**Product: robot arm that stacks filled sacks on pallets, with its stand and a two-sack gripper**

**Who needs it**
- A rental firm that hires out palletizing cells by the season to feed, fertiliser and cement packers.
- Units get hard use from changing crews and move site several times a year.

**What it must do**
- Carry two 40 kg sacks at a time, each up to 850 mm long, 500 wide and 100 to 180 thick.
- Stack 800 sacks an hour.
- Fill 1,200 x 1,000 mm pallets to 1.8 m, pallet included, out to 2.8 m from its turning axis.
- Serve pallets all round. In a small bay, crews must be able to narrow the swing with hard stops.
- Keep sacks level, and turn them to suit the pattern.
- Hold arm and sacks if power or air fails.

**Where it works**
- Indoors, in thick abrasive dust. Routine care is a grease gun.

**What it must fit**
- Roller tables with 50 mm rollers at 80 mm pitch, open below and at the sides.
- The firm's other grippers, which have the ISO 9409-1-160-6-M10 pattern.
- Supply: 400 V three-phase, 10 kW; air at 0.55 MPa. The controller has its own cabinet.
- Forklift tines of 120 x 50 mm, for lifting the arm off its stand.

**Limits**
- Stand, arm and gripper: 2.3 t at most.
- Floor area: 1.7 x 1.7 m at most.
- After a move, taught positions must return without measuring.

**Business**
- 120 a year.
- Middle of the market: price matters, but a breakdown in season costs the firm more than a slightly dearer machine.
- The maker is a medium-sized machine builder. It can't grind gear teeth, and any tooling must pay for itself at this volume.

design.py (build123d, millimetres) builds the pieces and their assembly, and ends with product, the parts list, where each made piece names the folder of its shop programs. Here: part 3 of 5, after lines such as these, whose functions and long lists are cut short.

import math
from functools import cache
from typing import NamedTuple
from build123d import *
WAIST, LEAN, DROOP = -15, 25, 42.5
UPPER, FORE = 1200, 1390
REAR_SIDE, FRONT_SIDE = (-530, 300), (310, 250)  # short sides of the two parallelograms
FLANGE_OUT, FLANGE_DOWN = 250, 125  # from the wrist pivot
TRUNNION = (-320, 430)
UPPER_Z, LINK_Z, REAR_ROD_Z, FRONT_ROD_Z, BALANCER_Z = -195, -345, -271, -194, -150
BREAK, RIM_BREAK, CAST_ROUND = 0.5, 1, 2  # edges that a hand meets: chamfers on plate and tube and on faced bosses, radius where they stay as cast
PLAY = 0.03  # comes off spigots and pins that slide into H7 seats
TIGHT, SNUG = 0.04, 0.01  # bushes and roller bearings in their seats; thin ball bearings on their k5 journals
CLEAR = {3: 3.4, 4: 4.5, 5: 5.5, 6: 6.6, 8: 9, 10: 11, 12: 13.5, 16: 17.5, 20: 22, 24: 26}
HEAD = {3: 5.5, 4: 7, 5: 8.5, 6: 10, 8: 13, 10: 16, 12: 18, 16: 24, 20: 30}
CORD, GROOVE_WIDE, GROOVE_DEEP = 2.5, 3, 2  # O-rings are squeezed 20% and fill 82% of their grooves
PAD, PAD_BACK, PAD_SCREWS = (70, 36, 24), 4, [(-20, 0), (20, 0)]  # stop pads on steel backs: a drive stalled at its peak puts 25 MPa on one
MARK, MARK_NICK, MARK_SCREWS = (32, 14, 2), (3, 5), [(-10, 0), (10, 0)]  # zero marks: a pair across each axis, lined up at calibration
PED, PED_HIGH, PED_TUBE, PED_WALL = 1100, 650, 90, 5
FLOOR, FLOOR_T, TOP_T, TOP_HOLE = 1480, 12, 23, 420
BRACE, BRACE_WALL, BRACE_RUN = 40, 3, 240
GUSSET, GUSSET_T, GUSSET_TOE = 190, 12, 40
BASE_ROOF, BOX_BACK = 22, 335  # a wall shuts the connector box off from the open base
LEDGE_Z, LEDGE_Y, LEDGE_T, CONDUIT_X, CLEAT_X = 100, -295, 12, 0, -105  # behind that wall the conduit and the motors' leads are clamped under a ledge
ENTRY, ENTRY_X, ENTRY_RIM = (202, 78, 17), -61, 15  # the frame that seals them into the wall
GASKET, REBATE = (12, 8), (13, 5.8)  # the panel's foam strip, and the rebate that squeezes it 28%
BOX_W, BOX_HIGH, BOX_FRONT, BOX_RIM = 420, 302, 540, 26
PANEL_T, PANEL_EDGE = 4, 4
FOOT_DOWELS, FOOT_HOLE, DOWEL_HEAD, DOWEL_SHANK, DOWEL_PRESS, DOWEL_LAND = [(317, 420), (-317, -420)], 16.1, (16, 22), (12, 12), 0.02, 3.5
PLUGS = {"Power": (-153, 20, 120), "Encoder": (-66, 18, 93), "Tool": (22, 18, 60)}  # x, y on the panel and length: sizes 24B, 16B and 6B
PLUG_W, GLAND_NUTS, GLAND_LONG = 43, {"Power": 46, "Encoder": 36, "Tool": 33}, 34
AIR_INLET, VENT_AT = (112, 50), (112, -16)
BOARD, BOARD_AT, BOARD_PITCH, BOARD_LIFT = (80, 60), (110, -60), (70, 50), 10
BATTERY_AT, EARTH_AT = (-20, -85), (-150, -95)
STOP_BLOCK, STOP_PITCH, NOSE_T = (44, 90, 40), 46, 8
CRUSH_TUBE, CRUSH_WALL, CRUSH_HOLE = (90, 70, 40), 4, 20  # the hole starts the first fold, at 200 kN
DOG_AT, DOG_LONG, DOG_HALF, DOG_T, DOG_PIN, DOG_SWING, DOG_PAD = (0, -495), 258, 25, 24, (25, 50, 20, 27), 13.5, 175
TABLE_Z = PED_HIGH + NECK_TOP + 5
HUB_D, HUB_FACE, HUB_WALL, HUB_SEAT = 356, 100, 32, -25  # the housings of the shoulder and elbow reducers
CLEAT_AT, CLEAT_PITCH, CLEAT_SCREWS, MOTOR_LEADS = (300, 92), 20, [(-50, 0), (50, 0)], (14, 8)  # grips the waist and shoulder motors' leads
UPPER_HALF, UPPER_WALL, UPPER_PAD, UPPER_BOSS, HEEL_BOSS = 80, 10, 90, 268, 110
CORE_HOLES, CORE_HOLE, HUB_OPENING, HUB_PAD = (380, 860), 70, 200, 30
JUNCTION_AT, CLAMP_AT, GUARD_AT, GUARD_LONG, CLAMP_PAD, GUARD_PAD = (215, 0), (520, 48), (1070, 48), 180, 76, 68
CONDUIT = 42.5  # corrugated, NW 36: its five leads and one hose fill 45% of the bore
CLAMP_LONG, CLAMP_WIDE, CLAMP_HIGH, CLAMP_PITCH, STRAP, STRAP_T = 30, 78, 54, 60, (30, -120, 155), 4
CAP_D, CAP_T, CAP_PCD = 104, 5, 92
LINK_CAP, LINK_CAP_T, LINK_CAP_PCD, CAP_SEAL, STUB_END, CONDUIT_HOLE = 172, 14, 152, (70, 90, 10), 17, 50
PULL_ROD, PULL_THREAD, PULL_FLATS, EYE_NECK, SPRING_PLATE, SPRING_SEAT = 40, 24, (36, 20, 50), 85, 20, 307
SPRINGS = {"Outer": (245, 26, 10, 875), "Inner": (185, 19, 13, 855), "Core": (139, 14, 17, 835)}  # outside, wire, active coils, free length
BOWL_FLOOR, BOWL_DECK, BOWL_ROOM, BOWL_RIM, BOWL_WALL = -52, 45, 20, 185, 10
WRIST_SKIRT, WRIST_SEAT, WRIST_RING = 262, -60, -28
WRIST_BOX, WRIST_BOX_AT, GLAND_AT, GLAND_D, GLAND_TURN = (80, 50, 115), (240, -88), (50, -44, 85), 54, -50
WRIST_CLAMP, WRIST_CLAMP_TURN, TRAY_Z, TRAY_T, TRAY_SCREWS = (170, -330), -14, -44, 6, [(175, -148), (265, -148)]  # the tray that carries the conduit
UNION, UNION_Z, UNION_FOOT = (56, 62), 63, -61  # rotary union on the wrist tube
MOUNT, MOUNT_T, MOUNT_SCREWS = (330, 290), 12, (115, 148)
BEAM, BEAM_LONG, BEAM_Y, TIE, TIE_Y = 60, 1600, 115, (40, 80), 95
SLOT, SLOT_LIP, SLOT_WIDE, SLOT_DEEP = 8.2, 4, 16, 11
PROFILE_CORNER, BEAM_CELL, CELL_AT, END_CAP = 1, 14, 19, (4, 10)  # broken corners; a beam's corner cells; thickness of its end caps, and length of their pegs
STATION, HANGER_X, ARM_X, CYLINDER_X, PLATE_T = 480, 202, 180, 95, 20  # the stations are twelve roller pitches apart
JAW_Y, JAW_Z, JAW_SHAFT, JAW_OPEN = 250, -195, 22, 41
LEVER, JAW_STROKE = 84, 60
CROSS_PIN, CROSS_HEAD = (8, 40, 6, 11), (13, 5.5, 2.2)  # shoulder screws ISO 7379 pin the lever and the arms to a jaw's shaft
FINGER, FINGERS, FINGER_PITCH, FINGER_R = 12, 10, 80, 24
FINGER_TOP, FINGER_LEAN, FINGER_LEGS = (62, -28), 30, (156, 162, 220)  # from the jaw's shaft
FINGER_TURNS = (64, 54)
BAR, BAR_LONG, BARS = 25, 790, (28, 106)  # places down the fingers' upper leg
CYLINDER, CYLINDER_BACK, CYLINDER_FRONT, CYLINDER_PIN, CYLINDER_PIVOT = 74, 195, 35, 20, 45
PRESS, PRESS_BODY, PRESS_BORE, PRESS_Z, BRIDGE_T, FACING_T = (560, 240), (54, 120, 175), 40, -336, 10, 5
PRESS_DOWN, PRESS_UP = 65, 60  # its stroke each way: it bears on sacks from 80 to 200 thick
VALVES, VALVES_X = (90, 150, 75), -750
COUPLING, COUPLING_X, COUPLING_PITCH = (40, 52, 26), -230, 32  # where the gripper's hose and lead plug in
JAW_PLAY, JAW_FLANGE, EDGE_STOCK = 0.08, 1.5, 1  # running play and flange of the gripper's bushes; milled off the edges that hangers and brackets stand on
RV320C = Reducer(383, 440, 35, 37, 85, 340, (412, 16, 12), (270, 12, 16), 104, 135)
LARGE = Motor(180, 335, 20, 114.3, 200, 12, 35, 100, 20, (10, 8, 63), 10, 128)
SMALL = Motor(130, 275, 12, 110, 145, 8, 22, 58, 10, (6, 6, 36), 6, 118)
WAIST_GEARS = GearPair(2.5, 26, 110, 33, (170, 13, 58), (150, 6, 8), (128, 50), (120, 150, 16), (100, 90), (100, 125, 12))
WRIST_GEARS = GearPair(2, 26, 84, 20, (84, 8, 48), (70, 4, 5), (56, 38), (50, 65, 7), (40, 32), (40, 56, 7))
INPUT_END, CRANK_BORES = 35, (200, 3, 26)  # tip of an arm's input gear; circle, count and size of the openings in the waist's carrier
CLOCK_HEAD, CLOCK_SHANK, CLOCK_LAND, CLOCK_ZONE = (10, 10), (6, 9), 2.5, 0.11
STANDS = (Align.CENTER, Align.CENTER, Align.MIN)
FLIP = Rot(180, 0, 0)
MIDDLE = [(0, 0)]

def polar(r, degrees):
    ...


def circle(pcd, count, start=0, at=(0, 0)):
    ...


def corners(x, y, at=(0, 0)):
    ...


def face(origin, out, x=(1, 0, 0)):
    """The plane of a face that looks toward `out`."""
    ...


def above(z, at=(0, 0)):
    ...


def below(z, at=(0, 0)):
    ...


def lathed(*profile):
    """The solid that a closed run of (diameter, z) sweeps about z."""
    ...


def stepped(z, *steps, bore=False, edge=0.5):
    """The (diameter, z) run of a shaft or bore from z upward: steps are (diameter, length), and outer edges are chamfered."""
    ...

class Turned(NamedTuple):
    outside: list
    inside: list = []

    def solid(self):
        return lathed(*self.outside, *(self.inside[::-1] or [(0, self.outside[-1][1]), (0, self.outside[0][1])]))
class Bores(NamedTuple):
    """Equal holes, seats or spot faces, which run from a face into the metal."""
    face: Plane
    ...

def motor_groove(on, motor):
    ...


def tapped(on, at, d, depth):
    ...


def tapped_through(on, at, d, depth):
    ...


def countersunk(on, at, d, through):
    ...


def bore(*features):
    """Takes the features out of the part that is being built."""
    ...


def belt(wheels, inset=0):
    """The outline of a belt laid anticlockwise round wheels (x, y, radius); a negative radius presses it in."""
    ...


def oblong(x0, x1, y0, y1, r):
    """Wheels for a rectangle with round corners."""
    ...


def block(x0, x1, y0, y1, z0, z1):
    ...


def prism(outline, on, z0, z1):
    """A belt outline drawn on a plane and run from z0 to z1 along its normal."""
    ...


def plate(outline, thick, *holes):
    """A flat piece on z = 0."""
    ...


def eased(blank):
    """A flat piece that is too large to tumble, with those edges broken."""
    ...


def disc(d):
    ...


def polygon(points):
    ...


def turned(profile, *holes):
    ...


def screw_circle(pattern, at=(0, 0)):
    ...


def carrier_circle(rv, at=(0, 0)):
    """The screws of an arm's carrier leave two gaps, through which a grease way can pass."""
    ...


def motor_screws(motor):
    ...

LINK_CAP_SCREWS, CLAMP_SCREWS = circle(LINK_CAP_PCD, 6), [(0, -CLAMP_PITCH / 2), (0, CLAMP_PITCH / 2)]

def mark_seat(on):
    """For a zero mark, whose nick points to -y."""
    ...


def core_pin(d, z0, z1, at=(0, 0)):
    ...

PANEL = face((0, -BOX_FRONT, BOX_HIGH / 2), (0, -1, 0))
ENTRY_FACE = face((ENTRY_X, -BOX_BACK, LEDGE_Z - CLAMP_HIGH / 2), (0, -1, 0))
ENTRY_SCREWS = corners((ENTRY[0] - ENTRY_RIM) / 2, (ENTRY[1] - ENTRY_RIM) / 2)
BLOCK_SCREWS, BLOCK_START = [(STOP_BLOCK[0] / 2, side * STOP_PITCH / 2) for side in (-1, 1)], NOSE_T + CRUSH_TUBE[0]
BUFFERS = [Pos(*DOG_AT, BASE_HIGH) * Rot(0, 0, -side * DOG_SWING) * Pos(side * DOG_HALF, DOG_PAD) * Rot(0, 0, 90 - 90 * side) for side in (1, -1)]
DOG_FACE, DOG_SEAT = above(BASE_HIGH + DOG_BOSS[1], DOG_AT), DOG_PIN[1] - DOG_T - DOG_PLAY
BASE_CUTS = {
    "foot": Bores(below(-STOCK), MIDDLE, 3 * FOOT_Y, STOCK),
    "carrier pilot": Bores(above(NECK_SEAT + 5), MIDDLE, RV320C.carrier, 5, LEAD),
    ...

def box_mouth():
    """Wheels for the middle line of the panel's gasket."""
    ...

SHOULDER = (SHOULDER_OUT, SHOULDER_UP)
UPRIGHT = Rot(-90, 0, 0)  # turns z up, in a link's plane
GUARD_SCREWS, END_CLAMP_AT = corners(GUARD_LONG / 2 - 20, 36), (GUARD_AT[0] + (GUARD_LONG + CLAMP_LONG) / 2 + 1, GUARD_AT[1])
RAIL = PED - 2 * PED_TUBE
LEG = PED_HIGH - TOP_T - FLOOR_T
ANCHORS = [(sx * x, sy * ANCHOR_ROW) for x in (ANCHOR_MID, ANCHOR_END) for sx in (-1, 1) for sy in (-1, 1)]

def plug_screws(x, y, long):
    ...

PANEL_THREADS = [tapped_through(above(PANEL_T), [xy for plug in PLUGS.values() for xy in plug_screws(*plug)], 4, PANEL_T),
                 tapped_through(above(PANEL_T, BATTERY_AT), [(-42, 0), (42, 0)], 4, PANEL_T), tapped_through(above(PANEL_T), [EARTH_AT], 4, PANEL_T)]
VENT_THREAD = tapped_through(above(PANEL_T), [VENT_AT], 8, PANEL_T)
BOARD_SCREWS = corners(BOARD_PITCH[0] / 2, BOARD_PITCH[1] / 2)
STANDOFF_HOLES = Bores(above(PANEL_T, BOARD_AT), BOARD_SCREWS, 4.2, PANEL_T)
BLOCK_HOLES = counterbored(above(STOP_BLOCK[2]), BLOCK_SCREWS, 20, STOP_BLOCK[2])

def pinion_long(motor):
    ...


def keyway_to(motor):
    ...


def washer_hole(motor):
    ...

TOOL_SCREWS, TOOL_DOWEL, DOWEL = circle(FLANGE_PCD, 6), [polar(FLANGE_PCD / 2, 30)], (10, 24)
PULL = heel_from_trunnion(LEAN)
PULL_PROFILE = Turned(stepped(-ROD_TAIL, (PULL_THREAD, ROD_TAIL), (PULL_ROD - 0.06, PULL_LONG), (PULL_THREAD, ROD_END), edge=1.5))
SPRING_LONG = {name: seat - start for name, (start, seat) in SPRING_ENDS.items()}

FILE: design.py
def make_pull_rod():
    """Both threads are tightened to 80 kN against the rod's shoulders, so that they feel little of the springs' swing."""
    across, z0, z1 = PULL_FLATS
    with BuildPart() as part:
        add(PULL_PROFILE.solid())
        add([Rot(0, 0, turn) * block(across / 2, PULL_ROD, -PULL_ROD, PULL_ROD, z0, z1) for turn in (0, 180)], mode=Mode.SUBTRACT)
    return part.part


def ring(inner, outer, high):
    return lathed((inner, 0), (outer, 0), (outer, high), (inner, high))


def coil(name):
    outer, wire, *_ = SPRINGS[name]
    return ring(outer - 2 * wire, outer, SPRING_LONG[name])


def make_outer_spring():
    return coil("Outer")


def make_inner_spring():
    return coil("Inner")


def make_core_spring():
    return coil("Core")


# ================================================================ bent sheet
class Hat(NamedTuple):
    """A channel along x: its web lies on z = 0, its walls rise, and lips, if any, turn outward."""
    long: float
    wide: float
    high: float
    lip: float
    thick: float

    def solid(self, *holes):
        y, top = self.wide / 2 - self.thick / 2, self.high - self.thick / 2
        half = [(y, self.thick / 2), (y, top), (self.wide / 2 + self.lip, top)] if self.lip else [(y, self.thick / 2), (y, self.high)]
        with BuildPart() as part:
            with BuildSketch(Plane.YZ):
                with BuildLine():
                    FilletPolyline(*[(-a, b) for a, b in half[::-1]], *half, radius=1.5 * self.thick)
                trace(line_width=self.thick)
            extrude(amount=self.long / 2, both=True)
            bore(*holes)
        return part.part


GUARD, PRESS_PAN = Hat(GUARD_LONG, CLAMP_HIGH, CLAMP_HIGH, 18, 2), Hat(*PRESS, 25, 0, 3)
PRESS_SCREWS = corners(15, 48)
GUARD_HOLES, PAN_HOLES = Bores(above(GUARD.high), GUARD_SCREWS, CLEAR[6], GUARD.thick), Bores(above(PRESS_PAN.thick), PRESS_SCREWS, CLEAR[8], PRESS_PAN.thick)


def make_conduit_guard():
    return GUARD.solid(GUARD_HOLES)


def make_harness_strap():
    return plate(belt(oblong(-STRAP[0] / 2, STRAP[0] / 2, *STRAP[1:], 6)), STRAP_T, Bores(above(STRAP_T), CLAMP_SCREWS, CLEAR[6], STRAP_T))


def make_press_plate():
    return PRESS_PAN.solid(PAN_HOLES)


def make_press_facing():
    x, y = PRESS[0] / 2 - 4, PRESS[1] / 2 - 8
    return plate(belt(oblong(-x, x, -y, y, 8)), FACING_T, Bores(above(FACING_T), PRESS_SCREWS, 18, FACING_T))


TRAY_THREADS = tapped_through(face((*WRIST_CLAMP, TRAY_T), (0, 0, 1), (*polar(1, WRIST_CLAMP_TURN), 0)), CLAMP_SCREWS, 6, TRAY_T)


def make_conduit_tray():
    ((left, y), (right, _)), (x, out) = TRAY_SCREWS, WRIST_CLAMP
    outline = [(right + 15, y, 10), (left - 15, y, 10), (x - 36, out - 28, 10), (x + 76, out - 46, 10)]
    return plate(belt(outline), TRAY_T, Bores(above(TRAY_T), TRAY_SCREWS, CLEAR[6], TRAY_T), TRAY_THREADS)


# ================================================================ gripper
BEAM_LOW = -MOUNT_T - BEAM
MOUNT_BOLTS = [xy for x in MOUNT_SCREWS for xy in corners(x, BEAM_Y)]
MOUNT_HOLES = [Bores(above(MOUNT_T), TOOL_SCREWS, CLEAR[10], MOUNT_T), Bores(above(MOUNT_T), MOUNT_BOLTS, CLEAR[8], MOUNT_T)]
MOUNT_DOWEL = Bores(above(MOUNT_T), [(x, -y) for x, y in TOOL_DOWEL], 10.02, MOUNT_T)
MOUNT_MARK = mark_seat(face((-WRIST_SKIRT / 2 - 17, 0, MOUNT_T), (0, 0, 1), (0, 1, 0)))
BRACKET_X = CYLINDER_PIVOT + 2 + PLATE_T / 2
CYLINDER_Z = JAW_Z + polar(LEVER, 90 - JAW_OPEN / 2)[1]
LEVER_Y = JAW_Y + polar(LEVER, 90 - JAW_OPEN / 2)[0]
TIE_LONG = 2 * (STATION - HANGER_X) - PLATE_T
TIE_SCREWS = [(0, -TIE[1] / 4), (0, TIE[1] / 4)]
VALVE_SCREWS = [VALVES_X - 30, VALVES_X + 30]


def mount_blank():
    x, y = MOUNT[0] / 2, MOUNT[1] / 2
    return plate(belt(oblong(-x, x, -y, y, 10)) - disc(60), MOUNT_T, *MOUNT_HOLES, MOUNT_DOWEL, MOUNT_MARK)


def make_mount_plate():
    return eased(mount_blank())


def t_slot(wide, high, side, shift=0):
    """The corners of a T-slot in one of a profile's four sides, anticlockwise."""
    top, lip, room = (high if side % 2 else wide) / 2, SLOT / 2, SLOT_WIDE / 2
    half = [(top, -lip - BREAK), (top - BREAK, -lip), (top - SLOT_LIP, -lip), (top - SLOT_LIP, -room), (top - SLOT_DEEP + 2, -room), (top - SLOT_DEEP, -room + 3)]
    run = [(x, y + shift) for x, y in half + [(x, -y) for x, y in half[::-1]]]
    return [((x, y), (-y, x), (-x, -y), (y, -x))[side] for x, y in run]


def profile_outline(wide, high, shifts):
    """The die breaks the four corners and the lips of the slots."""
    ends = list(zip(corners(wide / 2, high / 2 - PROFILE_CORNER), corners(wide / 2 - PROFILE_CORNER, high / 2)))
    return [xy for side in range(4) for xy in (*[p for shift in shifts[side % 2] for p in t_slot(wide, high, side, shift)], *ends[side][::(-1) ** side])]


def octagon(size, at):
    return circle(size / math.cos(math.pi / 8), 8, 22.5, at)


BEAM_SECTION = (profile_outline(BEAM, BEAM, ([0], [0])), [corners(BEAM_CELL / 2, BEAM_CELL / 2, at) for at in corners(CELL_AT, CELL_AT)] + [octagon(26, (0, 0))])
TIE_SECTION = (profile_outline(*TIE, ([-TIE[1] / 4, TIE[1] / 4], [0])), [corners(16, 8)])
BEAM_SCREWS = sorted(side * STATION + x for side in (-1, 1) for x in (-HANGER_X, HANGER_X))
BEAM_HOLES = Bores(above(BEAM / 2), [(x, 0) for x in BEAM_SCREWS + [side * STATION + x for side in (-1, 1) for x in (CYLINDER_X - BRACKET_X, CYLINDER_X + BRACKET_X)]], CLEAR[8], BEAM)
BEAM_SEATS = BEAM_HOLES._replace(d=HEAD[8] + 1.5, depth=SLOT_DEEP)  # the heads bear on the slot's floor
TIE_THREADS = [tapped(face((side * TIE_LONG / 2, 0, 0), (side, 0, 0), (0, 1, 0)), TIE_SCREWS, 8, 20) for side in (-1, 1)]


def profile(section, long, *holes):
    outline, voids = section
    with BuildPart() as part:
        extrude(Plane.YZ.location * polygon(outline).cut(*map(polygon, voids)), long / 2, both=True)
        bore(*holes)
    return part.part


def make_beam():
    return profile(BEAM_SECTION, BEAM_LONG, BEAM_HOLES, BEAM_SEATS)


def make_tie_beam():
    return profile(TIE_SECTION, TIE_LONG, *TIE_THREADS)


# Plates across the gripper: x is the gripper's y, and y is its z.
def edgeways(x, y, angle):
    """The face of a plate's edge that looks along `angle`, at half its thickness."""
    return face((x, y, PLATE_T / 2), (*polar(1, angle), 0), (0, 0, 1))


JAW_BUSH, CYLINDER_BUSH = (JAW_SHAFT, 25, 12), (CYLINDER_PIN, 23, 12)  # bores as pressed in; short, so that they bear 0.3 degrees out of line
HANGER_OUTLINE = [(-JAW_Y, JAW_Z, 28), (-JAW_Y + 85, JAW_Z + 2, -40), (JAW_Y - 85, JAW_Z + 2, -40), (JAW_Y, JAW_Z, 28), (BEAM_Y + 50, BEAM_LOW - 10, 10), (-BEAM_Y - 50, BEAM_LOW - 10, 10)]
HANGER_BORES = Bores(above(PLATE_T), [(-JAW_Y, JAW_Z), (JAW_Y, JAW_Z)], JAW_BUSH[1], PLATE_T)
HANGER_TIES = [(side * TIE_Y, BEAM_LOW - TIE[1] / 2 + y) for side in (-1, 1) for _, y in TIE_SCREWS]
HANGER_HOLES = Bores(above(PLATE_T), HANGER_TIES, CLEAR[8], PLATE_T)
HANGER_THREADS = [tapped(edgeways(side * BEAM_Y, BEAM_LOW, 90), MIDDLE, 8, 23) for side in (-1, 1)]
BRACKET_BORE, BRACKET_THREAD = Bores(above(PLATE_T), MIDDLE, CYLINDER_BUSH[1], PLATE_T), tapped(edgeways(0, BEAM_LOW - CYLINDER_Z, 90), MIDDLE, 8, 23)


def hanger_blank():
    window = belt(oblong(-65, 65, BEAM_LOW - 60, BEAM_LOW - 22, 12))
    return plate(belt(HANGER_OUTLINE) - window, PLATE_T, HANGER_HOLES, HANGER_BORES, *HANGER_THREADS)


def make_hanger():
    return eased(hanger_blank())


def make_cylinder_bracket():
    return plate(belt(oblong(-32, 32, -34, BEAM_LOW - CYLINDER_Z, 4)), PLATE_T, BRACKET_BORE, BRACKET_THREAD)


# A jaw: x outward and y up from its shaft.
DOWN_LEG = FINGER_LEAN - 90
LEG_FRAME = Pos(*FINGER_TOP) * Rot(0, 0, DOWN_LEG)  # x down the fingers' upper leg, y outward
HUB_R = 24
SHAFT_BORE = Bores(above(PLATE_T), MIDDLE, JAW_SHAFT, PLATE_T)


def on_leg(x, y):
    return tuple((LEG_FRAME * Pos(x, y)).position)[:2]


def cross_screw(angle):
    """A screw across a hub and its shaft, with its head toward `angle`. Its plain shoulder reaches into the hub's far side."""
    on, (d, long, size, thread_long) = edgeways(*polar(HUB_R, angle), angle), CROSS_PIN
    return [Bores(on, MIDDLE, d + 0.1, long + 0.5), tapped(on.offset(-long - 0.5), MIDDLE, size, thread_long)]


ARM_CROSS, LEVER_CROSS = cross_screw(90), cross_screw(270)
ARM_THREADS = [tapped(edgeways(*on_leg(x, -BAR / 2), FINGER_LEAN), MIDDLE, 8, 18) for x in BARS]
LEVER_BUSH = (12, 14, PLATE_T)  # the clevis's screw turns in it
LEVER_PIN = Bores(above(PLATE_T), [(0, LEVER)], LEVER_BUSH[1], PLATE_T)
SHAFT_LONG = 2 * HANGER_X + PLATE_T + 10
SHAFT_HOLES = [Bores(face((0, JAW_SHAFT / 2, 0), (0, 1, 0), (0, 0, 1)), [(-ARM_X, 0), (ARM_X, 0)], 8.1, JAW_SHAFT),
               Bores(face((*polar(JAW_SHAFT / 2, 270 - JAW_OPEN / 2), CYLINDER_X), (*polar(1, 270 - JAW_OPEN / 2), 0), (0, 0, 1)), MIDDLE, 8.1, JAW_SHAFT)]
JAW_SPINDLE = Turned(stepped(-SHAFT_LONG / 2, (JAW_SHAFT - JAW_PLAY, SHAFT_LONG), edge=1))
FINGER_XS = [FINGER_PITCH * (k - (FINGERS - 1) / 2) for k in range(FINGERS)]
BAR_SOCKETS = Bores(face((0, BAR / 2, 0), (0, 1, 0)), [(x, 0) for x in FINGER_XS], FINGER + 0.2, BAR)
BAR_HOLES = Bores(above(BAR / 2), [(-ARM_X, 0), (ARM_X, 0)], CLEAR[8], BAR)
BAR_THREADS = tapped_through(above(BAR / 2), [(x, 0) for x in FINGER_XS], 6, 8)
# A countersunk screw through the upper bar into each finger sets its depth and angle, and bars it from turning; the set screw takes up its play.
BAR_SINKS = countersunk(above(BAR / 2), [(x, 0) for x in FINGER_XS], 6, 9)
FINGER_THREAD = tapped_through(face((BARS[0], FINGER / 2, 0), (0, 1, 0)), MIDDLE, 6, FINGER)


def make_swing_arm():
    edge = -BAR / 2 - 5
    top = (on_leg(0, edge)[1] - HUB_R + 5) / math.cos(math.radians(FINGER_LEAN))
    outline = [(-HUB_R + 12, HUB_R - 12, 12), (-HUB_R + 12, 12 - HUB_R, 12), (-10, -72, -34), (*on_leg(BARS[1] + 10, edge - 20), 5), (*on_leg(BARS[1] + 10, edge), 5), (*on_leg(top, edge), 5)]
    return plate(belt(outline), PLATE_T, SHAFT_BORE, *ARM_CROSS, *ARM_THREADS)


def make_jaw_lever():
    outline = [(12 - HUB_R, 12, 12), (12 - HUB_R, 12 - HUB_R, 12), (HUB_R - 12, 12 - HUB_R, 12), (HUB_R - 12, 12, 12), (0, LEVER, 15)]
    return plate(belt(outline), PLATE_T, SHAFT_BORE, LEVER_PIN, *LEVER_CROSS)


def make_jaw_shaft():
    return turned(JAW_SPINDLE, *SHAFT_HOLES)


def finger_bar(*holes):
    with BuildPart() as part:
        Box(BAR_LONG, BAR, BAR)
        bore(BAR_SOCKETS, BAR_HOLES, *holes)
    return part.part


def make_upper_bar():
    return finger_bar(BAR_SINKS)


def make_lower_bar():
    return finger_bar(BAR_THREADS)


def make_finger():
    """It starts along +x and bends twice toward -y."""
    points, heading = [Vector()], 0
    for long, turn in zip(FINGER_LEGS, (*FINGER_TURNS, 0)):
        points.append(points[-1] + Vector(*polar(long, heading)))
        heading -= turn
    with BuildPart() as part:
        with BuildLine() as path:
            FilletPolyline(*points, radius=FINGER_R)
        with BuildSketch(Plane.YZ):
            Circle(FINGER / 2)
        sweep(path=path.line)
        chamfer(part.faces().filter_by(GeomType.PLANE).edges(), 1)
        bore(FINGER_THREAD)
    return part.part


BRIDGE_BOLTS = [(0, -BEAM_Y), (0, BEAM_Y)]
BRIDGE_HOLES = Bores(above(BRIDGE_T), BRIDGE_BOLTS + PRESS_SCREWS, CLEAR[8], BRIDGE_T)


def make_press_bridge():
    x, y = PRESS_BODY[0] / 2, BEAM_Y + BEAM / 2
    return plate(belt(oblong(-x, x, -y, y, 5)), BRIDGE_T, BRIDGE_HOLES)


# ================================================================ bought pieces, drawn simply
def hexagon(across, z0, z1):
    return Solid.extrude(Pos(0, 0, z0) * polygon(circle(across / math.cos(math.pi / 6), 6)), (0, 0, z1 - z0))


def built(adds, cuts=(), *holes):
    with BuildPart() as part:
        add(list(adds))
        if cuts:
            add(list(cuts), mode=Mode.SUBTRACT)
        if holes:
            bore(*holes)
    return part.part


KEY = {3: 2.5, 4: 3, 5: 4, 6: 5, 8: 6, 10: 8, 12: 10, 16: 14, 20: 17}


def shank(d, long):
    return (0, -long), (d - 1, -long), (d, 0.5 - long)


@cache
def cap_screw(d, long):
    return built([lathed(*shank(d, long), (d, 0), (HEAD[d], 0), (HEAD[d], 0.9 * d), (HEAD[d] - 0.2 * d, d), (0, d))], [hexagon(KEY[d], 0.45 * d, d)])


@cache
def flat_screw(d, long):
    return built([lathed(*shank(d, long), (d, -0.62 * d), (2.24 * d, 0), (0, 0))], [hexagon(0.6 * d, -0.4 * d, 0)])


def button_screw(d, long):
    return built([lathed(*shank(d, long), (d, 0), (1.75 * d, 0), (1.7 * d, 0.15 * d), (1.35 * d, 0.4 * d), (0.85 * d, 0.55 * d), (0, 0.55 * d))], [hexagon(0.625 * d, 0.2 * d, d)])


def set_screw(d, long):
    return built([lathed(*shank(d, long), (d, 0), (0, 0))], [hexagon(d / 2, -0.4 * long, 0)])


def hex_bolt(d, long):
    return built([lathed(*shank(d, long), (d, 0), (0, 0)), hexagon(1.5 * d, 0, 0.625 * d)])


def anchor_bolt():
    # Only what stands above the concrete is drawn
    return built([core_pin(20, -FLOOR_T, 42), core_pin(37, 0, 3), hexagon(30, 3, 21)])


def locknut(d, outer, thick):
    slots = [Rot(0, 0, angle) * block(outer / 2 - 2.5, outer, -3, 3, 0, thick) for angle in range(0, 360, 90)]
    friction_ring = [(outer - 8, thick), (outer - 9, thick - 0.6), (d, thick - 0.6)]
    return built([lathed((d, 0), (outer - 8, 0), (outer, 2.5), (outer, thick), *friction_ring)], slots)


def raceway(inner, outer):
    """The two diameters of a cup's taper."""
    return outer - (outer - inner) * 0.1, outer - (outer - inner) * 0.37


def taper_cone(inner, outer, wide, cup):
    """Inner ring and rollers, with the large end on z = 0."""
    (big, small), back, front = raceway(inner, outer), (inner + outer) / 2 + 2, inner + 0.27 * (outer - inner)
    rollers = [(back, wide - cup), (big - 0.1, wide - cup), (small + (big - small) * 2 / cup - 0.1, wide - 2), (front, wide - 2)]
    return lathed((inner + 2, 0), (back, 0), *rollers, (front, wide), (inner + 1, wide), (inner, wide - 0.5), (inner, 1))


def taper_cup(inner, outer, wide, cup):
    big, small = raceway(inner, outer)
    return lathed((big, wide - cup), (outer, wide - cup), (outer, wide - 1), (outer - 2, wide), (small, wide))


def locating_pin(head, stem, land=0):
    """DIN 6321 B, or with `land` the diamond pin C, whose two lands lie on y. Its head stands on z = 0."""
    (d, high), neck, long = head, stem[0] + DOWEL_PRESS, stem[1]
    with BuildPart() as part:
        add(lathed((0, -long), (neck - 2, -long), (neck, 1.5 - long), (neck, 0), (d, 0), (d, high - 4), (d - 2, high), (0, high)))
        if land:
            relief = [(land / 2, -d / 2), (d, -d / 2), (d, d / 2), (land / 2, d / 2), (neck / 2 + 0.5, 0)]
            add([Rot(0, 0, turn) * Solid.extrude(polygon(relief), (0, 0, high)) for turn in (0, 180)], mode=Mode.SUBTRACT)
    return part.part


def ball_inner(inner, outer, wide):
    """Inner ring and balls."""
    mid = (inner + outer) / 2
    balls = [(mid - 4, wide / 4), (mid + 3, wide / 4), (mid + 3, 0.75 * wide), (mid - 4, 0.75 * wide)]
    return lathed((inner + 1, 0), (mid - 4, 0), *balls, (mid - 4, wide), (inner + 1, wide), (inner, wide - 0.5), (inner, 0.5))


def ball_outer(inner, outer, wide):
    mid, low, high = (inner + outer) / 2, wide / 4 - 0.05, 0.75 * wide + 0.05
    race = [(mid, high), (mid + 3.1, high), (mid + 3.1, low), (mid, low)]
    return lathed((mid, 0), (outer - 1, 0), (outer, 0.5), (outer, wide - 0.5), (outer - 1, wide), (mid, wide), *race)


def lip_seal(inner, outer, wide):
    return lathed((inner + 4, 0), (outer, 0), (outer, wide), (outer - 4, wide), (outer - 4, 2), (inner + 5, 2), (inner + 3, wide - 1), (inner, wide - 2))


def bush(inner, outer, long, flange):
    """Its flange lies on z = 0."""
    return lathed((inner, -long), (outer - 1, -long), (outer + TIGHT, 1 - long), (outer + TIGHT, 0), (outer + 8, 0), (outer + 8, flange), (inner + 1, flange), (inner, flange - 0.5))


def o_ring(inside, cord=CORD):
    with BuildPart() as part:
        Torus((inside + cord) / 2, cord / 2)
    return part.part


def reducer_case(rv):
    pilot, inner, front = rv.pilot - PLAY, rv.carrier + 1, rv.out - 14
    race = [(inner, front), (inner, rv.flange_t), (inner + 10, rv.flange_t), (inner + 10, 0), (inner, 0), (inner, -rv.back)]
    groove = [(pilot, -12), (pilot - 4.7, -12), (pilot - 4.7, -8), (pilot, -8)]
    body = lathed((pilot - 2, -rv.back), (pilot, 1 - rv.back), *groove, (pilot, 0), (rv.flange, 0), (rv.flange, rv.flange_t), (pilot - 1, rv.flange_t), (pilot - 1, front), *race)
    return built([body], [], Bores(above(rv.flange_t), screw_circle(rv.case_screws), CLEAR[rv.case_screws[2]], rv.flange_t))


def carrier_threads(rv):
    return tapped(above(rv.out), carrier_circle(rv), rv.carrier_screws[2], 2 * rv.carrier_screws[2])


def reducer_carrier(rv, pair=None):
    d, race = rv.carrier - PLAY, rv.carrier + 10.9
    if pair:
        inside = [(rv.hollow, rv.out), (rv.hollow, 20), (pair.hub[0] + 8.1, 20), (pair.hub[0] + 8.1, -rv.back)]
    else:
        inside = [(60, rv.out), (60, INPUT_END), (32, INPUT_END), (32, -10), (56, -10), (56, -rv.back)]
    holes = [Bores(above(rv.out), [(rv.dowel, 0)], CLOCK_HEAD[0] + PLAY, CLOCK_HEAD[1] + 2)] if rv.dowel else []
    if rv is RV320C:
        holes.append(Bores(above(rv.out), circle(*CRANK_BORES[:2], 180), CRANK_BORES[2], rv.out + rv.back))
    return built([lathed((d, -rv.back), (d, 0.05), (race, 0.05), (race, rv.flange_t - 0.05), (d, rv.flange_t - 0.05), (d, rv.out - 1), (d - 2, rv.out), *inside)], [], carrier_threads(rv), *holes)


def sleeve_threads(pair):
    return tapped_through(below(-pair.sleeve[2]), screw_circle(pair.screws), pair.screws[2], pair.sleeve[1])


def input_sleeve(rv, pair):
    (flange, thick, top), d = pair.sleeve, pair.hub[0] + 8
    return built([lathed((rv.hollow, -top), (flange - 1.5, -top), (flange - PLAY, 0.7 - top), (flange - PLAY, thick - top), (d - 6, thick - top), (d - 6, -30), (d, -30), (d, 19.9), (rv.hollow, 19.9))], [], sleeve_threads(pair))


def input_gear():
    """It comes loose with its reducer, and a draw bolt pulls it against the collar of the motor's shaft."""
    mouth = HUB_SEAT - HUB_FACE + LARGE.collar
    end, wide, hole = mouth + pinion_long(LARGE), LARGE.key[0] / 2, CLEAR[LARGE.end_screw]
    return built([lathed((LARGE.shaft + 2, mouth), (52, mouth), (52, -14), (30, -14), (30, INPUT_END - 1), (28, INPUT_END), (hole, INPUT_END), (hole, end),
                         (LARGE.shaft, end), (LARGE.shaft, mouth + 1))],
                 [block(0, keyway_to(LARGE), -wide, wide, mouth, end)])


def motor_room(m):
    """Diameter of the rotor, where it ends, and where brake and encoder end."""
    return 0.5 * m.square, 0.6 * m.long, 0.77 * m.long, m.long - 12


def motor_plugs(m):
    """Where the power and the encoder plug end, on the motor's +x side."""
    return [Vector(m.square / 2 + 52, 0, 0.7 * m.long), Vector(m.square / 2 + 40, 0, 0.84 * m.long)]


def motor_stator(m):
    half, cap, (rotor, stack, brake, encoder) = m.square / 2, m.long - 35, motor_room(m)
    cut = 0.16 * m.square
    section = polygon([(sx * a, sy * b) for sx, sy, order in ((1, 1, 1), (-1, 1, -1), (-1, -1, 1), (1, -1, -1)) for a, b in [(half, half - cut), (half - cut, half)][::order]])
    with BuildPart() as part:
        extrude(belt(oblong(-half, half, -half, half, 0.09 * m.square)), m.flange_t)
        extrude(section, cap, dir=(0, 0, 1))
        add(lathed((0, -3), (m.spigot - PLAY, -3), (m.spigot - PLAY, 0), (0.78 * m.square, cap - 1), (0.76 * m.square, m.long - 8), (0.68 * m.square, m.long - 2), (26, m.long - 2), (24, m.long), (0, m.long)))
        add([Solid.make_cylinder(d / 2, end.X - half + 5, face(end, (-1, 0, 0), (0, 0, 1))) for d, end in zip((0.22 * m.square, 0.14 * m.square), motor_plugs(m))])
        add([core_pin(HEAD[m.screw] + 8, m.flange_t, m.long, at) for at in motor_screws(m)], mode=Mode.SUBTRACT)
        add([Rot(0, 0, angle) * block(half - 3, half, y - 4, y + 4, m.flange_t + 12, stack) for angle in range(0, 360, 90) for y in (-0.2 * m.square, 0.2 * m.square)], mode=Mode.SUBTRACT)
        add(Pos(0, 0, stack + 2) * ring(m.square - 4, 2 * m.square, 2) - block(-half + 2, half - 2, -half + 2, half - 2, 0, m.long), mode=Mode.SUBTRACT)
        add(lathed((0, -3), (m.shaft + 6.1, -3), (m.shaft + 6.1, 30), (rotor + 2, 30), (rotor + 2, stack), (0.7 * m.square, stack), (0.7 * m.square, brake),
                   (0.35 * m.square, brake), (0.35 * m.square, encoder), (0, encoder)), mode=Mode.SUBTRACT)
        add([core_pin(0.05 * m.square, cap - 1, cap + 4, at) for start in (-24, 24) for at in circle(0.94 * m.square, 4, start)])  # screws of the end shield
        add([core_pin(0.04 * m.square, m.long - 3, m.long, at) for at in circle(0.35 * m.square, 4)])  # and of the encoder's cap
        bore(Bores(above(m.flange_t), motor_screws(m), CLEAR[m.screw], m.flange_t))
    return part.part


def key_place(m):
    return Pos(keyway_to(m) - 0.3 - m.key[1], 0, 5 + m.key[2] / 2 - m.shaft_long) * Rot(0, 90, 0)


def parallel_key(m, less=0):
    """The key, or with `less` off its width the seat that grips it."""
    wide, high, long = m.key
    return prism([(side * (long - wide) / 2, 0, (wide - less) / 2 - 0.01) for side in (-1, 1)], Plane.XY, 0, high)


def rotor_thread(m):
    return tapped(below(-m.shaft_long), MIDDLE, m.end_screw, 24)


def motor_rotor(m):
    rotor, stack, brake, encoder = motor_room(m)
    shaft, collar = m.shaft - 0.01, m.shaft + 6
    body = lathed((0, -m.shaft_long), (shaft - 2, -m.shaft_long), (shaft, 1 - m.shaft_long), (shaft, -m.collar), (collar, -m.collar), (collar, 30.1), (rotor, 30.1),
                  (rotor, stack - 0.1), (m.shaft, stack - 0.1), (m.shaft, brake - 1), (12, brake - 1), (12, encoder - 10), (0, encoder - 10))
    return built([body], [key_place(m) * parallel_key(m, 0.02)], rotor_thread(m))


def motor_brake(m):
    _, stack, brake, _ = motor_room(m)
    return lathed((m.shaft + 0.1, stack), (0.7 * m.square, stack), (0.7 * m.square, brake), (m.shaft + 0.1, brake))


def motor_encoder(m):
    _, _, brake, encoder = motor_room(m)
    return lathed((12.1, brake), (0.35 * m.square, brake), (0.35 * m.square, encoder), (0, encoder), (0, encoder - 9), (12.1, encoder - 9))


def stop_pad():
    long, wide, high = PAD
    with BuildPart() as part:
        Box(long, wide, high, align=STANDS)
        chamfer(part.faces().sort_by(Axis.Z)[-1].edges(), 2)
        bore(Bores(above(high), PAD_SCREWS, 14, high - PAD_BACK), countersunk(above(PAD_BACK), PAD_SCREWS, 6, PAD_BACK))
    return part.part


def grease_nipple():
    return built([lathed(*shank(8, 5), (8, 1), (4, 4), (4, 8), (6.5, 10), (4, 13), (0, 13)), hexagon(9, 0, 4)])


def eyebolt():
    with BuildPart() as part:
        add(lathed(*shank(8, 8), (8, 0), (20, 0), (18, 6), (0, 6)))
        with Locations(Pos(0, 0, 19) * Rot(0, 90, 0)):
            Torus(14, 4)
    return part.part


def socket(name):
    """The two long ones lock their plugs with a lever at each end, the short one with a lever at its side."""
    x, y = PLUG_W / 2, PLUGS[name][2] / 2
    levers = [block(x, x + 8, -18, 18, 12, 44)] if name == "Tool" else [Rot(0, 0, turn) * block(-11, 11, y, y + 10, 12, 32) for turn in (0, 180)]
    return built([block(-x, x, -y - 10, y + 10, 0, 4), block(-x, x, -y, y, 4, 26), block(-16, 16, 4 - y, y - 4, -20, 0), *levers],
                 [], Bores(above(4), plug_screws(0, 0, 2 * y), CLEAR[4], 4))


def plug_outlet(long):
    return Vector(0, -long / 2 - GLAND_LONG, 58)


def plug(name):
    long, nut = PLUGS[name][2], GLAND_NUTS[name]
    hood, end = block(-PLUG_W / 2, PLUG_W / 2, -long / 2, long / 2, 26, 88), face(plug_outlet(long), (0, 1, 0)).location
    gland = [lathed((0, 0), (nut - 12, 0), (nut - 4, 5), (nut - 4, GLAND_LONG + 2), (0, GLAND_LONG + 2)), hexagon(nut, 6, 20), hexagon(nut, GLAND_LONG - 7, GLAND_LONG)]
    return built([hood.fillet(7, hood.faces().sort_by(Axis.Z)[-1].edges()), *[end * body for body in gland]])


def vent_plug():
    return built([lathed(*shank(8, 6), (8, 0), (13, 0), (13, 8), (10, 10), (0, 10)), hexagon(14, 0, 4)])


def panel_gasket():
    return plate(belt(box_mouth(), -GASKET[0] / 2) - belt(box_mouth(), GASKET[0] / 2), GASKET[1])


def air_inlet():
    return built([core_pin(16, -24, 34), hexagon(24, 0, 8), Solid.make_cylinder(8, 50, face((0, 0, 24), (0, -1, 0)))])


def battery_pack():
    return built([block(-32, 32, -18, 18, 0, 22), block(-49, 49, -8, 8, 0, 4)], [], Bores(above(4), [(-42, 0), (42, 0)], CLEAR[4], 4))


def conduit_clamp():
    x, y = CLAMP_LONG / 2, CLAMP_WIDE / 2
    mouths = [Bores(face((side * x, 0, CLAMP_HIGH / 2), (side, 0, 0), (0, 1, 0)), MIDDLE, CONDUIT + 0.5, x, 3) for side in (-1, 1)]
    return built([block(-x, x, -y, y, 0, CLAMP_HIGH)], [], *mouths, Bores(above(CLAMP_HIGH), CLAMP_SCREWS, CLEAR[6], CLAMP_HIGH))


def conduit_junction():
    high = CLAMP_HIGH - STRAP_T
    glands = [Solid.make_cylinder(high / 2 - 0.5, 55, face((0, 0, high / 2), way, (0, 0, 1))) for way in ((1, 0, 0), (0, 1, 0))]
    return built([prism(oblong(-28, 28, -38, 38, 10), Plane.XY, 0, high), *glands], [], Bores(above(high), CLAMP_SCREWS, CLEAR[6], high))


def grommet():
    """Squeezed into its hole, it grips the conduit."""
    d = CONDUIT_HOLE + 1.4
    return lathed((CONDUIT, -CAP_T), (d - 3, -CAP_T), (d, 1.5 - CAP_T), (d, 0), (CONDUIT_HOLE + 10, 0), (CONDUIT_HOLE + 6, 5), (CONDUIT + 8, 16), (CONDUIT, 16))


def core_plug():
    d = CORE_HOLE + 0.4
    return lathed((0, -1), (d - 6, -1), (d - 6, -UPPER_WALL), (d - 2, -UPPER_WALL), (d, 2 - UPPER_WALL), (d, 0), (d + 4, 0), (d + 2, 2), (0, 2))


def end_cap():
    """It covers a beam's sawn end; its pegs are pressed into the corner cells."""
    thick, long = END_CAP
    with BuildPart() as part:
        with BuildSketch():
            RectangleRounded(BEAM, BEAM, PROFILE_CORNER)
        extrude(amount=thick)
        chamfer(part.faces().sort_by(Axis.Z)[-1].edges(), BREAK)
        with BuildSketch(), Locations(*corners(CELL_AT, CELL_AT)):
            Circle((BEAM_CELL + 0.1) / 2)
        extrude(amount=-long)
        chamfer(part.edges().group_by(Axis.Z)[0], 2)
    return part.part


def edge_ring():
    """It lines a mouth of the waist tube."""
    d = WAIST_GEARS.tube[1]
    return lathed((d - 4, -10), (d + 0.3, -10), (d + 0.3, 0), (d + 8, 0), (d + 8, 3), (d + 4, 4), (d - 1, 3), (d - 4, 0))


CLEAT_WAYS = [(CLEAT_PITCH * (1.5 - k), MOTOR_LEADS[k // 2]) for k in range(4)]


def lead_cleat():
    ways = [Bores(face((x, 10, CLAMP_HIGH / 2), (0, 1, 0)), MIDDLE, d + 0.2, 20) for x, d in CLEAT_WAYS]
    return built([block(-60, 60, -10, 10, 0, CLAMP_HIGH)], [], *ways, Bores(above(CLAMP_HIGH), CLEAT_SCREWS, CLEAR[6], CLAMP_HIGH))


def entry_frame():
    x, y, thick = ENTRY[0] / 2, ENTRY[1] / 2, ENTRY[2]
    ways = [(CONDUIT_X, CONDUIT), *[(CLEAT_X - along, d) for along, d in CLEAT_WAYS]]
    return plate(belt(oblong(-x, x, -y, y, 6)), thick, Bores(above(thick), ENTRY_SCREWS, CLEAR[6], thick), *[Bores(above(thick), [(at - ENTRY_X, 0)], d, thick) for at, d in ways])


# The rotary union: z = 0 is the top of the wrist tube.
UNION_GRIP = tapped_through(face((0, -27, -7), (0, -1, 0)), MIDDLE, 6, 8)
UNION_PORTS = [(-UNION[0] / 2 - 10, 0, z) for z in (22, 40)]


def union_rotor():
    d = WRIST_GEARS.tube[0] + PLAY
    return built([lathed((0, 0), (d, 0), (d, -12), (d + 2, -13), (54, -13), (54, 6), (30, 6), (30, UNION[1] - 6), (0, UNION[1] - 6))], [], UNION_GRIP)


def union_stator():
    (d, high), deck = UNION, BOWL_DECK - 3 - UNION_Z
    strap = [block(-50, 0, -10, 10, 8, 10), block(-50, -48, -10, 10, deck, 10), block(UNION_FOOT - 10, -48, -10, 10, deck, deck + 4)]
    ports = [Solid.make_cylinder(7.5, 14, face(at, (1, 0, 0), (0, 1, 0))) for at in UNION_PORTS]
    return built([core_pin(d, 6.1, high), *strap, *ports], [core_pin(30.1, 6, high - 5.9)], Bores(above(deck + 4), [(UNION_FOOT, 0)], CLEAR[6], 4))


def coupling_port(way, side, out=0):
    return way * (COUPLING[0] / 2 + 14 + out), side * COUPLING_PITCH / 2, COUPLING[2] / 2


def tool_coupling():
    long, wide, high = COUPLING
    barrels = [Solid.make_cylinder(8, 2 * coupling_port(1, side)[0], face(coupling_port(-1, side), (1, 0, 0), (0, 1, 0))) for side in (-1, 1)]
    return built([block(-long / 2, long / 2, -wide / 2, wide / 2, 0, high), *barrels], [], Bores(above(high), MIDDLE, CLEAR[8], high))


def earth_lug():
    return built([core_pin(9, 0, 4), block(0, 22, -3, 3, 0, 4)], [core_pin(4.3, 0, 4)])


GLAND = face(GLAND_AT, (*polar(1, GLAND_TURN), 0), (0, 0, 1))

def wrist_box():
    x, y, high = WRIST_BOX[0] / 2, WRIST_BOX[1] / 2, WRIST_BOX[2]
    gland = [GLAND.location * core_pin(*sizes) for sizes in ((GLAND_D - 4, -GLAND_D, 0), (GLAND_D, -7, 0), (GLAND_D, -18, -11))]
    return built([prism(oblong(-x, x, -y, y, 6), Plane.XY, 0, high), block(-58, 58, -5, 15, 0, 4), *gland],
                 [block(3 - x, x - 3, 3 - y, y - 3, 3, high - 3), GLAND.location * core_pin(CONDUIT + 0.5, -GLAND_D, 0)], Bores(above(4), [(-50, 5), (50, 5)], CLEAR[6], 4))


def slot_nut():
    """z = 0 is the face of the profile."""
    return built([block(-10, 10, -7.5, 7.5, -SLOT_LIP - 4.5, -SLOT_LIP), block(-10, 10, -4.05, 4.05, -SLOT_LIP, -0.6)], [core_pin(8, -20, 0)])


def cylinder_barrel():
    """z runs along the rod, from the trunnions, which lie along x."""
    half = CYLINDER / 2
    caps = [prism(oblong(-half, half, -half, half, 10), Plane.XY, z, z + 30) for z in (-CYLINDER_BACK + 14, -15)]
    pins = [Solid.make_cylinder(d / 2, 2 * x, face((-x, 0, 0), (1, 0, 0), (0, 1, 0))) for d, x in ((CYLINDER_PIN - JAW_PLAY, BRACKET_X + PLATE_T / 2), (28, CYLINDER_PIVOT + 0.3))]
    return built([core_pin(CYLINDER - 3, -CYLINDER_BACK, 0), core_pin(44, 0, CYLINDER_FRONT), *caps, *pins], [core_pin(63, -40 - JAW_STROKE, -15), core_pin(20.05, -15, CYLINDER_FRONT)],
                 Bores(below(-CYLINDER_BACK), circle(50, 4, 45), 8, 4))


ROD_REACH = BEAM_Y + LEVER_Y
CLEVIS_THREAD = tapped_through(face((-PLATE_T / 2 - 0.5, 0, ROD_REACH), (1, 0, 0), (0, 1, 0)), MIDDLE, 10, 16)


def cylinder_rod():
    x = PLATE_T / 2 + 0.5
    return built([core_pin(62.95, -40.5, -15.5), core_pin(20, -20, ROD_REACH - 40), block(-x - 16, x + 9, -14, 14, ROD_REACH - 48, ROD_REACH + 15)],
                 [block(-x, x, -20, 20, ROD_REACH - 30, ROD_REACH + 20)], CLEVIS_THREAD, Bores(face((x + 9, 0, ROD_REACH), (1, 0, 0), (0, 1, 0)), MIDDLE, 12.02, 10))


def shoulder_screw(d, long, thread, thread_long, head=None):
    """ISO 7379. head: its diameter, its height, and that of its socket's floor."""
    head, high, floor = head or (1.5 * d, 0.625 * d + 1.5, 4)
    return built([lathed(*shank(thread, long + thread_long), (thread, -long), (d, -long), (d, 0), (head, 0), (head, high), (0, high))], [hexagon(d / 2, floor, high)])


PRESS_TOP = BEAM_LOW - BRIDGE_T
PRESS_DROP = PRESS_TOP - PRESS_Z
PRESS_THREADS = tapped(above(0), PRESS_SCREWS, 8, 14)
TOOL_THREADS = tapped_through(below(-PRESS_DROP), PRESS_SCREWS, 8, 12)


def press_cylinder():
    x, y, high = PRESS_BODY[0] / 2, PRESS_BODY[1] / 2, PRESS_BODY[2]
    guides = [core_pin(16.05, -high, -14, (0, y)) for y in (-39, 39)]
    return built([block(-x, x, -y, y, -high, 0)], [core_pin(PRESS_BORE, 14 - high, 34 - high + PRESS_DOWN + PRESS_UP), core_pin(16.05, -high, 14 - high), *guides], PRESS_THREADS)


def press_ram():
    x, y, piston = PRESS_BODY[0] / 2, PRESS_BODY[1] / 2, 14 + PRESS_DOWN - PRESS_BODY[2]
    rods = [core_pin(16, 11 - PRESS_DROP, piston + 20, (0, y)) for y in (-39, 0, 39)]
    return built([block(-x, x, -y, y, -PRESS_DROP, 12 - PRESS_DROP), core_pin(PRESS_BORE - 0.05, piston, piston + 20), *rods], [], TOOL_THREADS)


def valve_island():
    x, y, high = VALVES[0] / 2, VALVES[1] / 2, VALVES[2]
    valves = [block(-x + 4 + 14 * k, -x + 16 + 14 * k, -y, -20, -high, -6) for k in range(6)] + [block(-x + 4 + 14 * k, -x + 16 + 14 * k, 20, y - 20, -high + 20, -6) for k in range(6)]
    return built([block(-x, x, -y, y - 20, -8, 0), *valves], [], Bores(above(0), [(-30, 0), (30, 0)], CLEAR[8], 8))


# ================================================================ where the links stand
BASE_P = Pos(0, 0, PED_HIGH)
TABLE_P = Rot(0, 0, WAIST) * Pos(0, 0, TABLE_Z) * Rot(90, 0, 0)
SHOULDER_P = TABLE_P * Pos(*SHOULDER)
UPPER_P = SHOULDER_P * Rot(0, 0, 90 - LEAN) * Pos(0, 0, UPPER_Z)
ELBOW_P = SHOULDER_P * Pos(*polar(UPPER, 90 - LEAN))
FORE_P = ELBOW_P * Rot(0, 0, -DROOP)
LINK_P = ELBOW_P * Pos(0, 0, LINK_Z)
REAR_P = SHOULDER_P * Pos(*REAR_SIDE, REAR_ROD_Z) * Rot(0, 0, 90 - LEAN)
FRONT_P = ELBOW_P * Pos(*FRONT_SIDE, FRONT_ROD_Z) * Rot(0, 0, -DROOP)
PIVOT_P = ELBOW_P * Pos(*polar(FORE, -DROOP))
WRIST_P = PIVOT_P * UPRIGHT
TOOL_P = WRIST_P * Pos(FLANGE_OUT, 0, -FLANGE_DOWN) * Rot(0, 0, -WAIST)
SHELL_P = TABLE_P * face((*TRUNNION, BALANCER_Z), PULL, (0, 0, -1)).location
EYE_P = TABLE_P * Pos(Vector(*TRUNNION, BALANCER_Z) + PULL) * Rot(0, 0, 180 + math.degrees(math.atan2(PULL.Y, PULL.X)))
PANEL_P = BASE_P * PANEL.location
BOARD_P = PANEL_P * Pos(*BOARD_AT, PANEL_T - BOARD_LIFT) * FLIP
COUPLING_P = TOOL_P * face((COUPLING_X, BEAM / 2 - BEAM_Y, BEAM_LOW + BEAM / 2), (0, 1, 0)).location
ACROSS = face((0, 0, 0), (1, 0, 0), (0, 1, 0)).location

X, Y, Z = Vector(1, 0, 0), Vector(0, 1, 0), Vector(0, 0, 1)


def point(place, *xyz):
    return [round(v, 3) for v in (place * Pos(*xyz)).position]


def heading(place, way=Z):
    return [round(v, 6) for v in ((place * Pos(way)).position - place.position).normalized()]


# ================================================================ putting it together
places, bodies, joins, joints, loops, couples, drives, stops = {}, {"ground": []}, [], [], [], [], [], []


def copy(piece, body, place):
    places.setdefault(piece, []).append(place)
    bodies.setdefault(body, []).append(name := f"{piece}-{len(places[piece])}")
    return name


def last(piece):
    return f"{piece}-{len(places[piece])}"


def fit(piece, body, spots, way=Z, travel=60, join=None):
    """One step of the order: copies come from `way`, in their own frame. join: the kind, and the copies that they are joined to."""
    spots = spots if isinstance(spots, list) else [spots]
    names = [copy(piece, body, place) for place in spots]
    if join:
        joins.extend([name, other, join[0]] for name in names for other in join[1:])
    return {"put": names, "from": heading(spots[0], way), "travel": travel}


def unit(parts, way=Z, travel=60):
    """The parts (piece, body, place) of one bought unit go in together."""
    return {"put": [copy(*part) for part in parts], "from": heading(parts[0][2], way), "travel": travel}


def aside(name, steps, way, travel):
    return [{"group": name, "steps": steps}, {"put": [f"@{name}"], "from": way, "travel": travel}]


def screws(size, body, frame, holes, grip, kind="Screw"):
    """Screws whose heads stand `grip` off the face of these holes."""
    return fit(f"{kind} M{size[0]}x{size[1]}", body, [frame * place * Pos(0, 0, grip) for place in holes.places], Z, size[1] + 10)


def singly(holes):
    return [holes._replace(at=[xy]) for xy in holes.at]


def hinge(name, on, moves, place, **more):
    joints.append({"name": name, "type": "hinge", "on": on, "moves": moves, "at": point(place, 0, 0, 0), "axis": heading(place), **more})


def loop(first, second, place):
    loops.append({"between": [first, second], "at": point(place, 0, 0, 0), "axis": heading(place)})


def padded(body, frame, holes):
    return [fit("Stop pad", body, frame * holes.face.location, Z, 10), screws((6, 16), body, frame, holes, PAD_BACK, "Flat screw")]


def marked(body, frame, holes):
    return [fit("Zero mark", body, frame * holes.face.location, Z, 10), screws((3, 8), body, frame, holes, MARK[2])]


def clamped(body, frame, holes, piece="Conduit clamp"):
    return [fit(piece, body, frame * holes.face.location), screws((6, 65), body, frame, holes, CLAMP_HIGH)]


def nipple(body, frame, hole):
    return fit("Grease nipple", body, frame * hole.places[0], Z, 20)


def outlet(body, frame, hole):
    return fit("Outlet plug", body, frame * hole.places[0] * Pos(0, 0, -1), Z, 30)


def face_ring(piece, body, frame, groove):
    return fit(piece, body, frame * groove.middle, Z, 10)


def dowels(holder, body, frame, holes):
    """They clock a reducer's carrier on its link, with their lands across the line to its axis."""
    return fit("Carrier diamond pin", body, [frame * place for place in holes.places], Z, 30, ("press", holder))


def pedestal():
    half, low, high = (PED - PED_TUBE) / 2, FLOOR_T + PED_TUBE / 2, PED_HIGH - TOP_T - PED_TUBE / 2
    sides = [Rot(0, 0, 90 * k) for k in range(4)]
    steps = [fit("Floor plate", "ground", Location()),
             fit("Leg", "ground", [side * Pos(-half, -half, FLOOR_T + LEG / 2) * Rot(0, -90, 0) for side in sides], X, 50, ("weld", "Floor plate-1"))]
    for k, side in enumerate(sides):
        legs = f"Leg-{k + 1}", f"Leg-{(k + 1) % 4 + 1}"
        steps.append(fit("Rail", "ground", side * Pos(0, -half, low), -Y, 120, ("weld", *legs, "Floor plate-1")))
        steps.append(fit("Rail", "ground", side * Pos(0, -half, high), -Y, 120, ("weld", *legs)))
        for leg, way in zip(legs, (-1, 1)):
            middle = (way * (RAIL - BRACE_RUN) / 2, -half - 15, high - (PED_TUBE + BRACE_RUN) / 2)
            steps.append(fit("Brace", "ground", side * face(middle, (0, -way, 0), (-way, 0, 1)).location, Z * way, 80, ("weld", leg, last("Rail"))))
            foot = side * face((way * half + GUSSET_T / 2, -PED / 2, FLOOR_T), (-1, 0, 0), (0, -1, 0)).location
            steps.append(fit("Gusset", "ground", foot, X, 60, ("weld", leg, "Floor plate-1")))
    steps.append(fit("Top plate", "ground", Pos(0, 0, PED_HIGH - TOP_T), Z, 50, ("weld", *[f"Rail-{k}" for k in (2, 4, 6, 8)])))
    for name, (x, y) in zip(("Base dowel", "Diamond pin"), FOOT_DOWELS):
        steps.append(fit(name, "ground", face((x, y, PED_HIGH), Z, (x, y, 0)).location, Z, 40, ("press", "Top plate-1")))
    return steps + [fit("Anchor bolt", "ground", [Pos(*xy, FLOOR_T) for xy in ANCHORS])]


def connector_panel():
    board, inside, earth = BOARD_P, PANEL_P * Pos(*BATTERY_AT) * FLIP, PANEL_P * Pos(*EARTH_AT) * FLIP
    steps = [fit("Connector plate", "ground", PANEL_P),
             fit("Standoff", "ground", [PANEL_P * place * FLIP for place in STANDOFF_HOLES.places], -Z, 20, ("press", "Connector plate-1")),
             fit("Battery board", "ground", board), screws((3, 8), "ground", board, Bores(above(0), BOARD_SCREWS, 3, 0), 1.6),
             fit("Battery pack", "ground", inside), screws((4, 8), "ground", inside, Bores(above(0), PANEL_THREADS[1].at, 4, 0), 4),
             fit("Earth lug", "ground", earth), screws((4, 8), "ground", earth, Bores(above(0), MIDDLE, 4, 0), 4),
             fit("Air inlet", "ground", PANEL_P * Pos(*AIR_INLET, PANEL_T)), fit("Inlet nut", "ground", PANEL_P * Pos(*AIR_INLET) * FLIP)]
    sockets, plugs = ([fit(f"{name} {part}", "ground", PANEL_P * Pos(x, y, PANEL_T)) for name, (x, y, _) in PLUGS.items()] for part in ("socket", "plug"))
    steps += [*sockets, screws((4, 8), "ground", PANEL_P, PANEL_THREADS[0], 4), fit("Vent plug", "ground", PANEL_P * VENT_THREAD.places[0], Z, 20),
              fit("Panel gasket", "ground", PANEL_P * FLIP, Z, 40, ("glue", "Connector plate-1"))]
    return [fit("Entry frame", "ground", BASE_P * ENTRY_FACE.location, Z, BOX_FRONT - BOX_BACK + 10), screws((6, 25), "ground", BASE_P, BASE_CUTS["entry screws"], ENTRY[2]),
            *aside("connector panel", steps, heading(PANEL_P), 80), screws((6, 12), "ground", BASE_P, BASE_CUTS["panel screws"], PANEL_T), *plugs]


def waist_stop():
    """The dog gives way until the waist is just past half a turn, whichever way it comes."""
    pivot, steps = BASE_P * DOG_FACE.location, []
    for place, swing in zip(BUFFERS, (-DOG_SWING, DOG_SWING)):
        nose = BASE_P * place * Pos(0, 0, STOP_BLOCK[2] / 2)
        welded = [fit("Stop block", "ground", BASE_P * place * Pos(BLOCK_START, 0)),
                  fit("Crush tube", "ground", nose * Pos(NOSE_T + CRUSH_TUBE[0] / 2, 0), -X, 20, ("weld", last("Stop block"))),
                  fit("Stop nose", "ground", nose * ACROSS, -Z, 20, ("weld", last("Crush tube")))]
        steps += aside(f"buffer at {swing}", welded, [0, 0, 1], 60)
        stops.append({"joint": "dog", "at": swing, "between": ["Stop dog-1", last("Stop nose")]})
    hinge("dog", "ground", "dog", pivot, range=[-DOG_SWING, DOG_SWING])
    return [*steps, screws((20, 45), "ground", BASE_P, BASE_CUTS["block screws"], STOP_BLOCK[2] - BLOCK_HOLES[1].depth),
            screws((20, 20), "ground", BASE_P, BASE_CUTS["spare stops"], -1, "Set screw"), fit("Stop dog", "dog", pivot), fit("Dog screw", "ground", pivot * Pos(0, 0, DOG_PIN[1] - DOG_SEAT))]


def base():
    """Base and waist are built on a stand, open from below, and then set on the pedestal's dowels."""
    steps = [fit("Base", "ground", BASE_P), *clamped("ground", BASE_P, BASE_CUTS["clamp screws"]), *clamped("ground", BASE_P, BASE_CUTS["cleat screws"], "Lead cleat"),
             *marked("ground", BASE_P, BASE_CUTS["mark"]), *waist_stop(), outlet("ground", BASE_P, BASE_CUTS["outlet"]), dowels("Base-1", "ground", BASE_P, BASE_CUTS["carrier dowel"]),
             face_ring("Large O-ring", "ground", BASE_P, BASE_CUTS["inner groove"]), face_ring("Carrier O-ring", "ground", BASE_P, BASE_CUTS["outer groove"]), *waist()]
    bolts = [step for hole in singly(BASE_CUTS["bolt holes"]) for step in (fit("Washer M20", "ground", BASE_P * hole.places[0]), screws((20, 60), "ground", BASE_P, hole, 3, "Bolt"))]
    return [*aside("base", steps, [0, 0, 1], 60), *bolts, *connector_panel()]


WAIST_MOTOR, SHOULDER_MOTOR, ELBOW_MOTOR, WRIST_MOTOR = 0, 180, 0, -90  # where each motor's plugs point, on its seat


def motor(axis, size, body, frame, seat, holes, turn=0, spin=0, pinion_of=None):
    """A servo motor with its key and its pinion, or the reducer's input gear, screwed to its seat."""
    m, rotor, place = {"Large": LARGE, "Small": SMALL}[size], f"{axis} rotor", frame * seat.location
    shaft, stator = place * Rot(0, 0, spin), place * Rot(0, 0, turn)
    steps = [unit([(f"{size} stator", body, stator), (f"{size} rotor", rotor, shaft), (f"{size} brake", body, stator), (f"{size} encoder", body, stator)]),
             fit(f"{size} key", rotor, shaft * key_place(m), join=("press", last(f"{size} rotor")))]
    if pinion_of:
        end = shaft * Pos(0, 0, -m.collar - pinion_long(m))
        steps += [fit(f"{pinion_of} pinion", rotor, end, -Z, 100), fit(f"{pinion_of} washer", rotor, end * FLIP),
                  screws((m.end_screw, 30 if m is LARGE else 25), rotor, end * FLIP, washer_hole(m), 0, "Flat screw")]
    else:
        gear = shaft * below(HUB_SEAT - HUB_FACE).location
        steps += [fit("Arm input gear", rotor, gear, Z, 100), fit("Screw M10x80", rotor, gear * Pos(0, 0, INPUT_END), Z, 90)]
    hinge(rotor, body, rotor, place)
    return [fit(f"{size} O-ring", body, frame * motor_groove(seat, m).middle, Z, 10), *aside(f"{axis} motor", steps, heading(place), m.shaft_long + (40 if pinion_of else 110)),
            screws((m.screw, 35 if m is LARGE else 25), body, frame, holes, m.flange_t)]


def grease_points(body, frame, holes):
    fill, drain = (frame * place for place in holes.places)
    return [fit("Grease nipple", body, fill, Z, 20), fit("Drain plug", body, drain, Z, 20)]
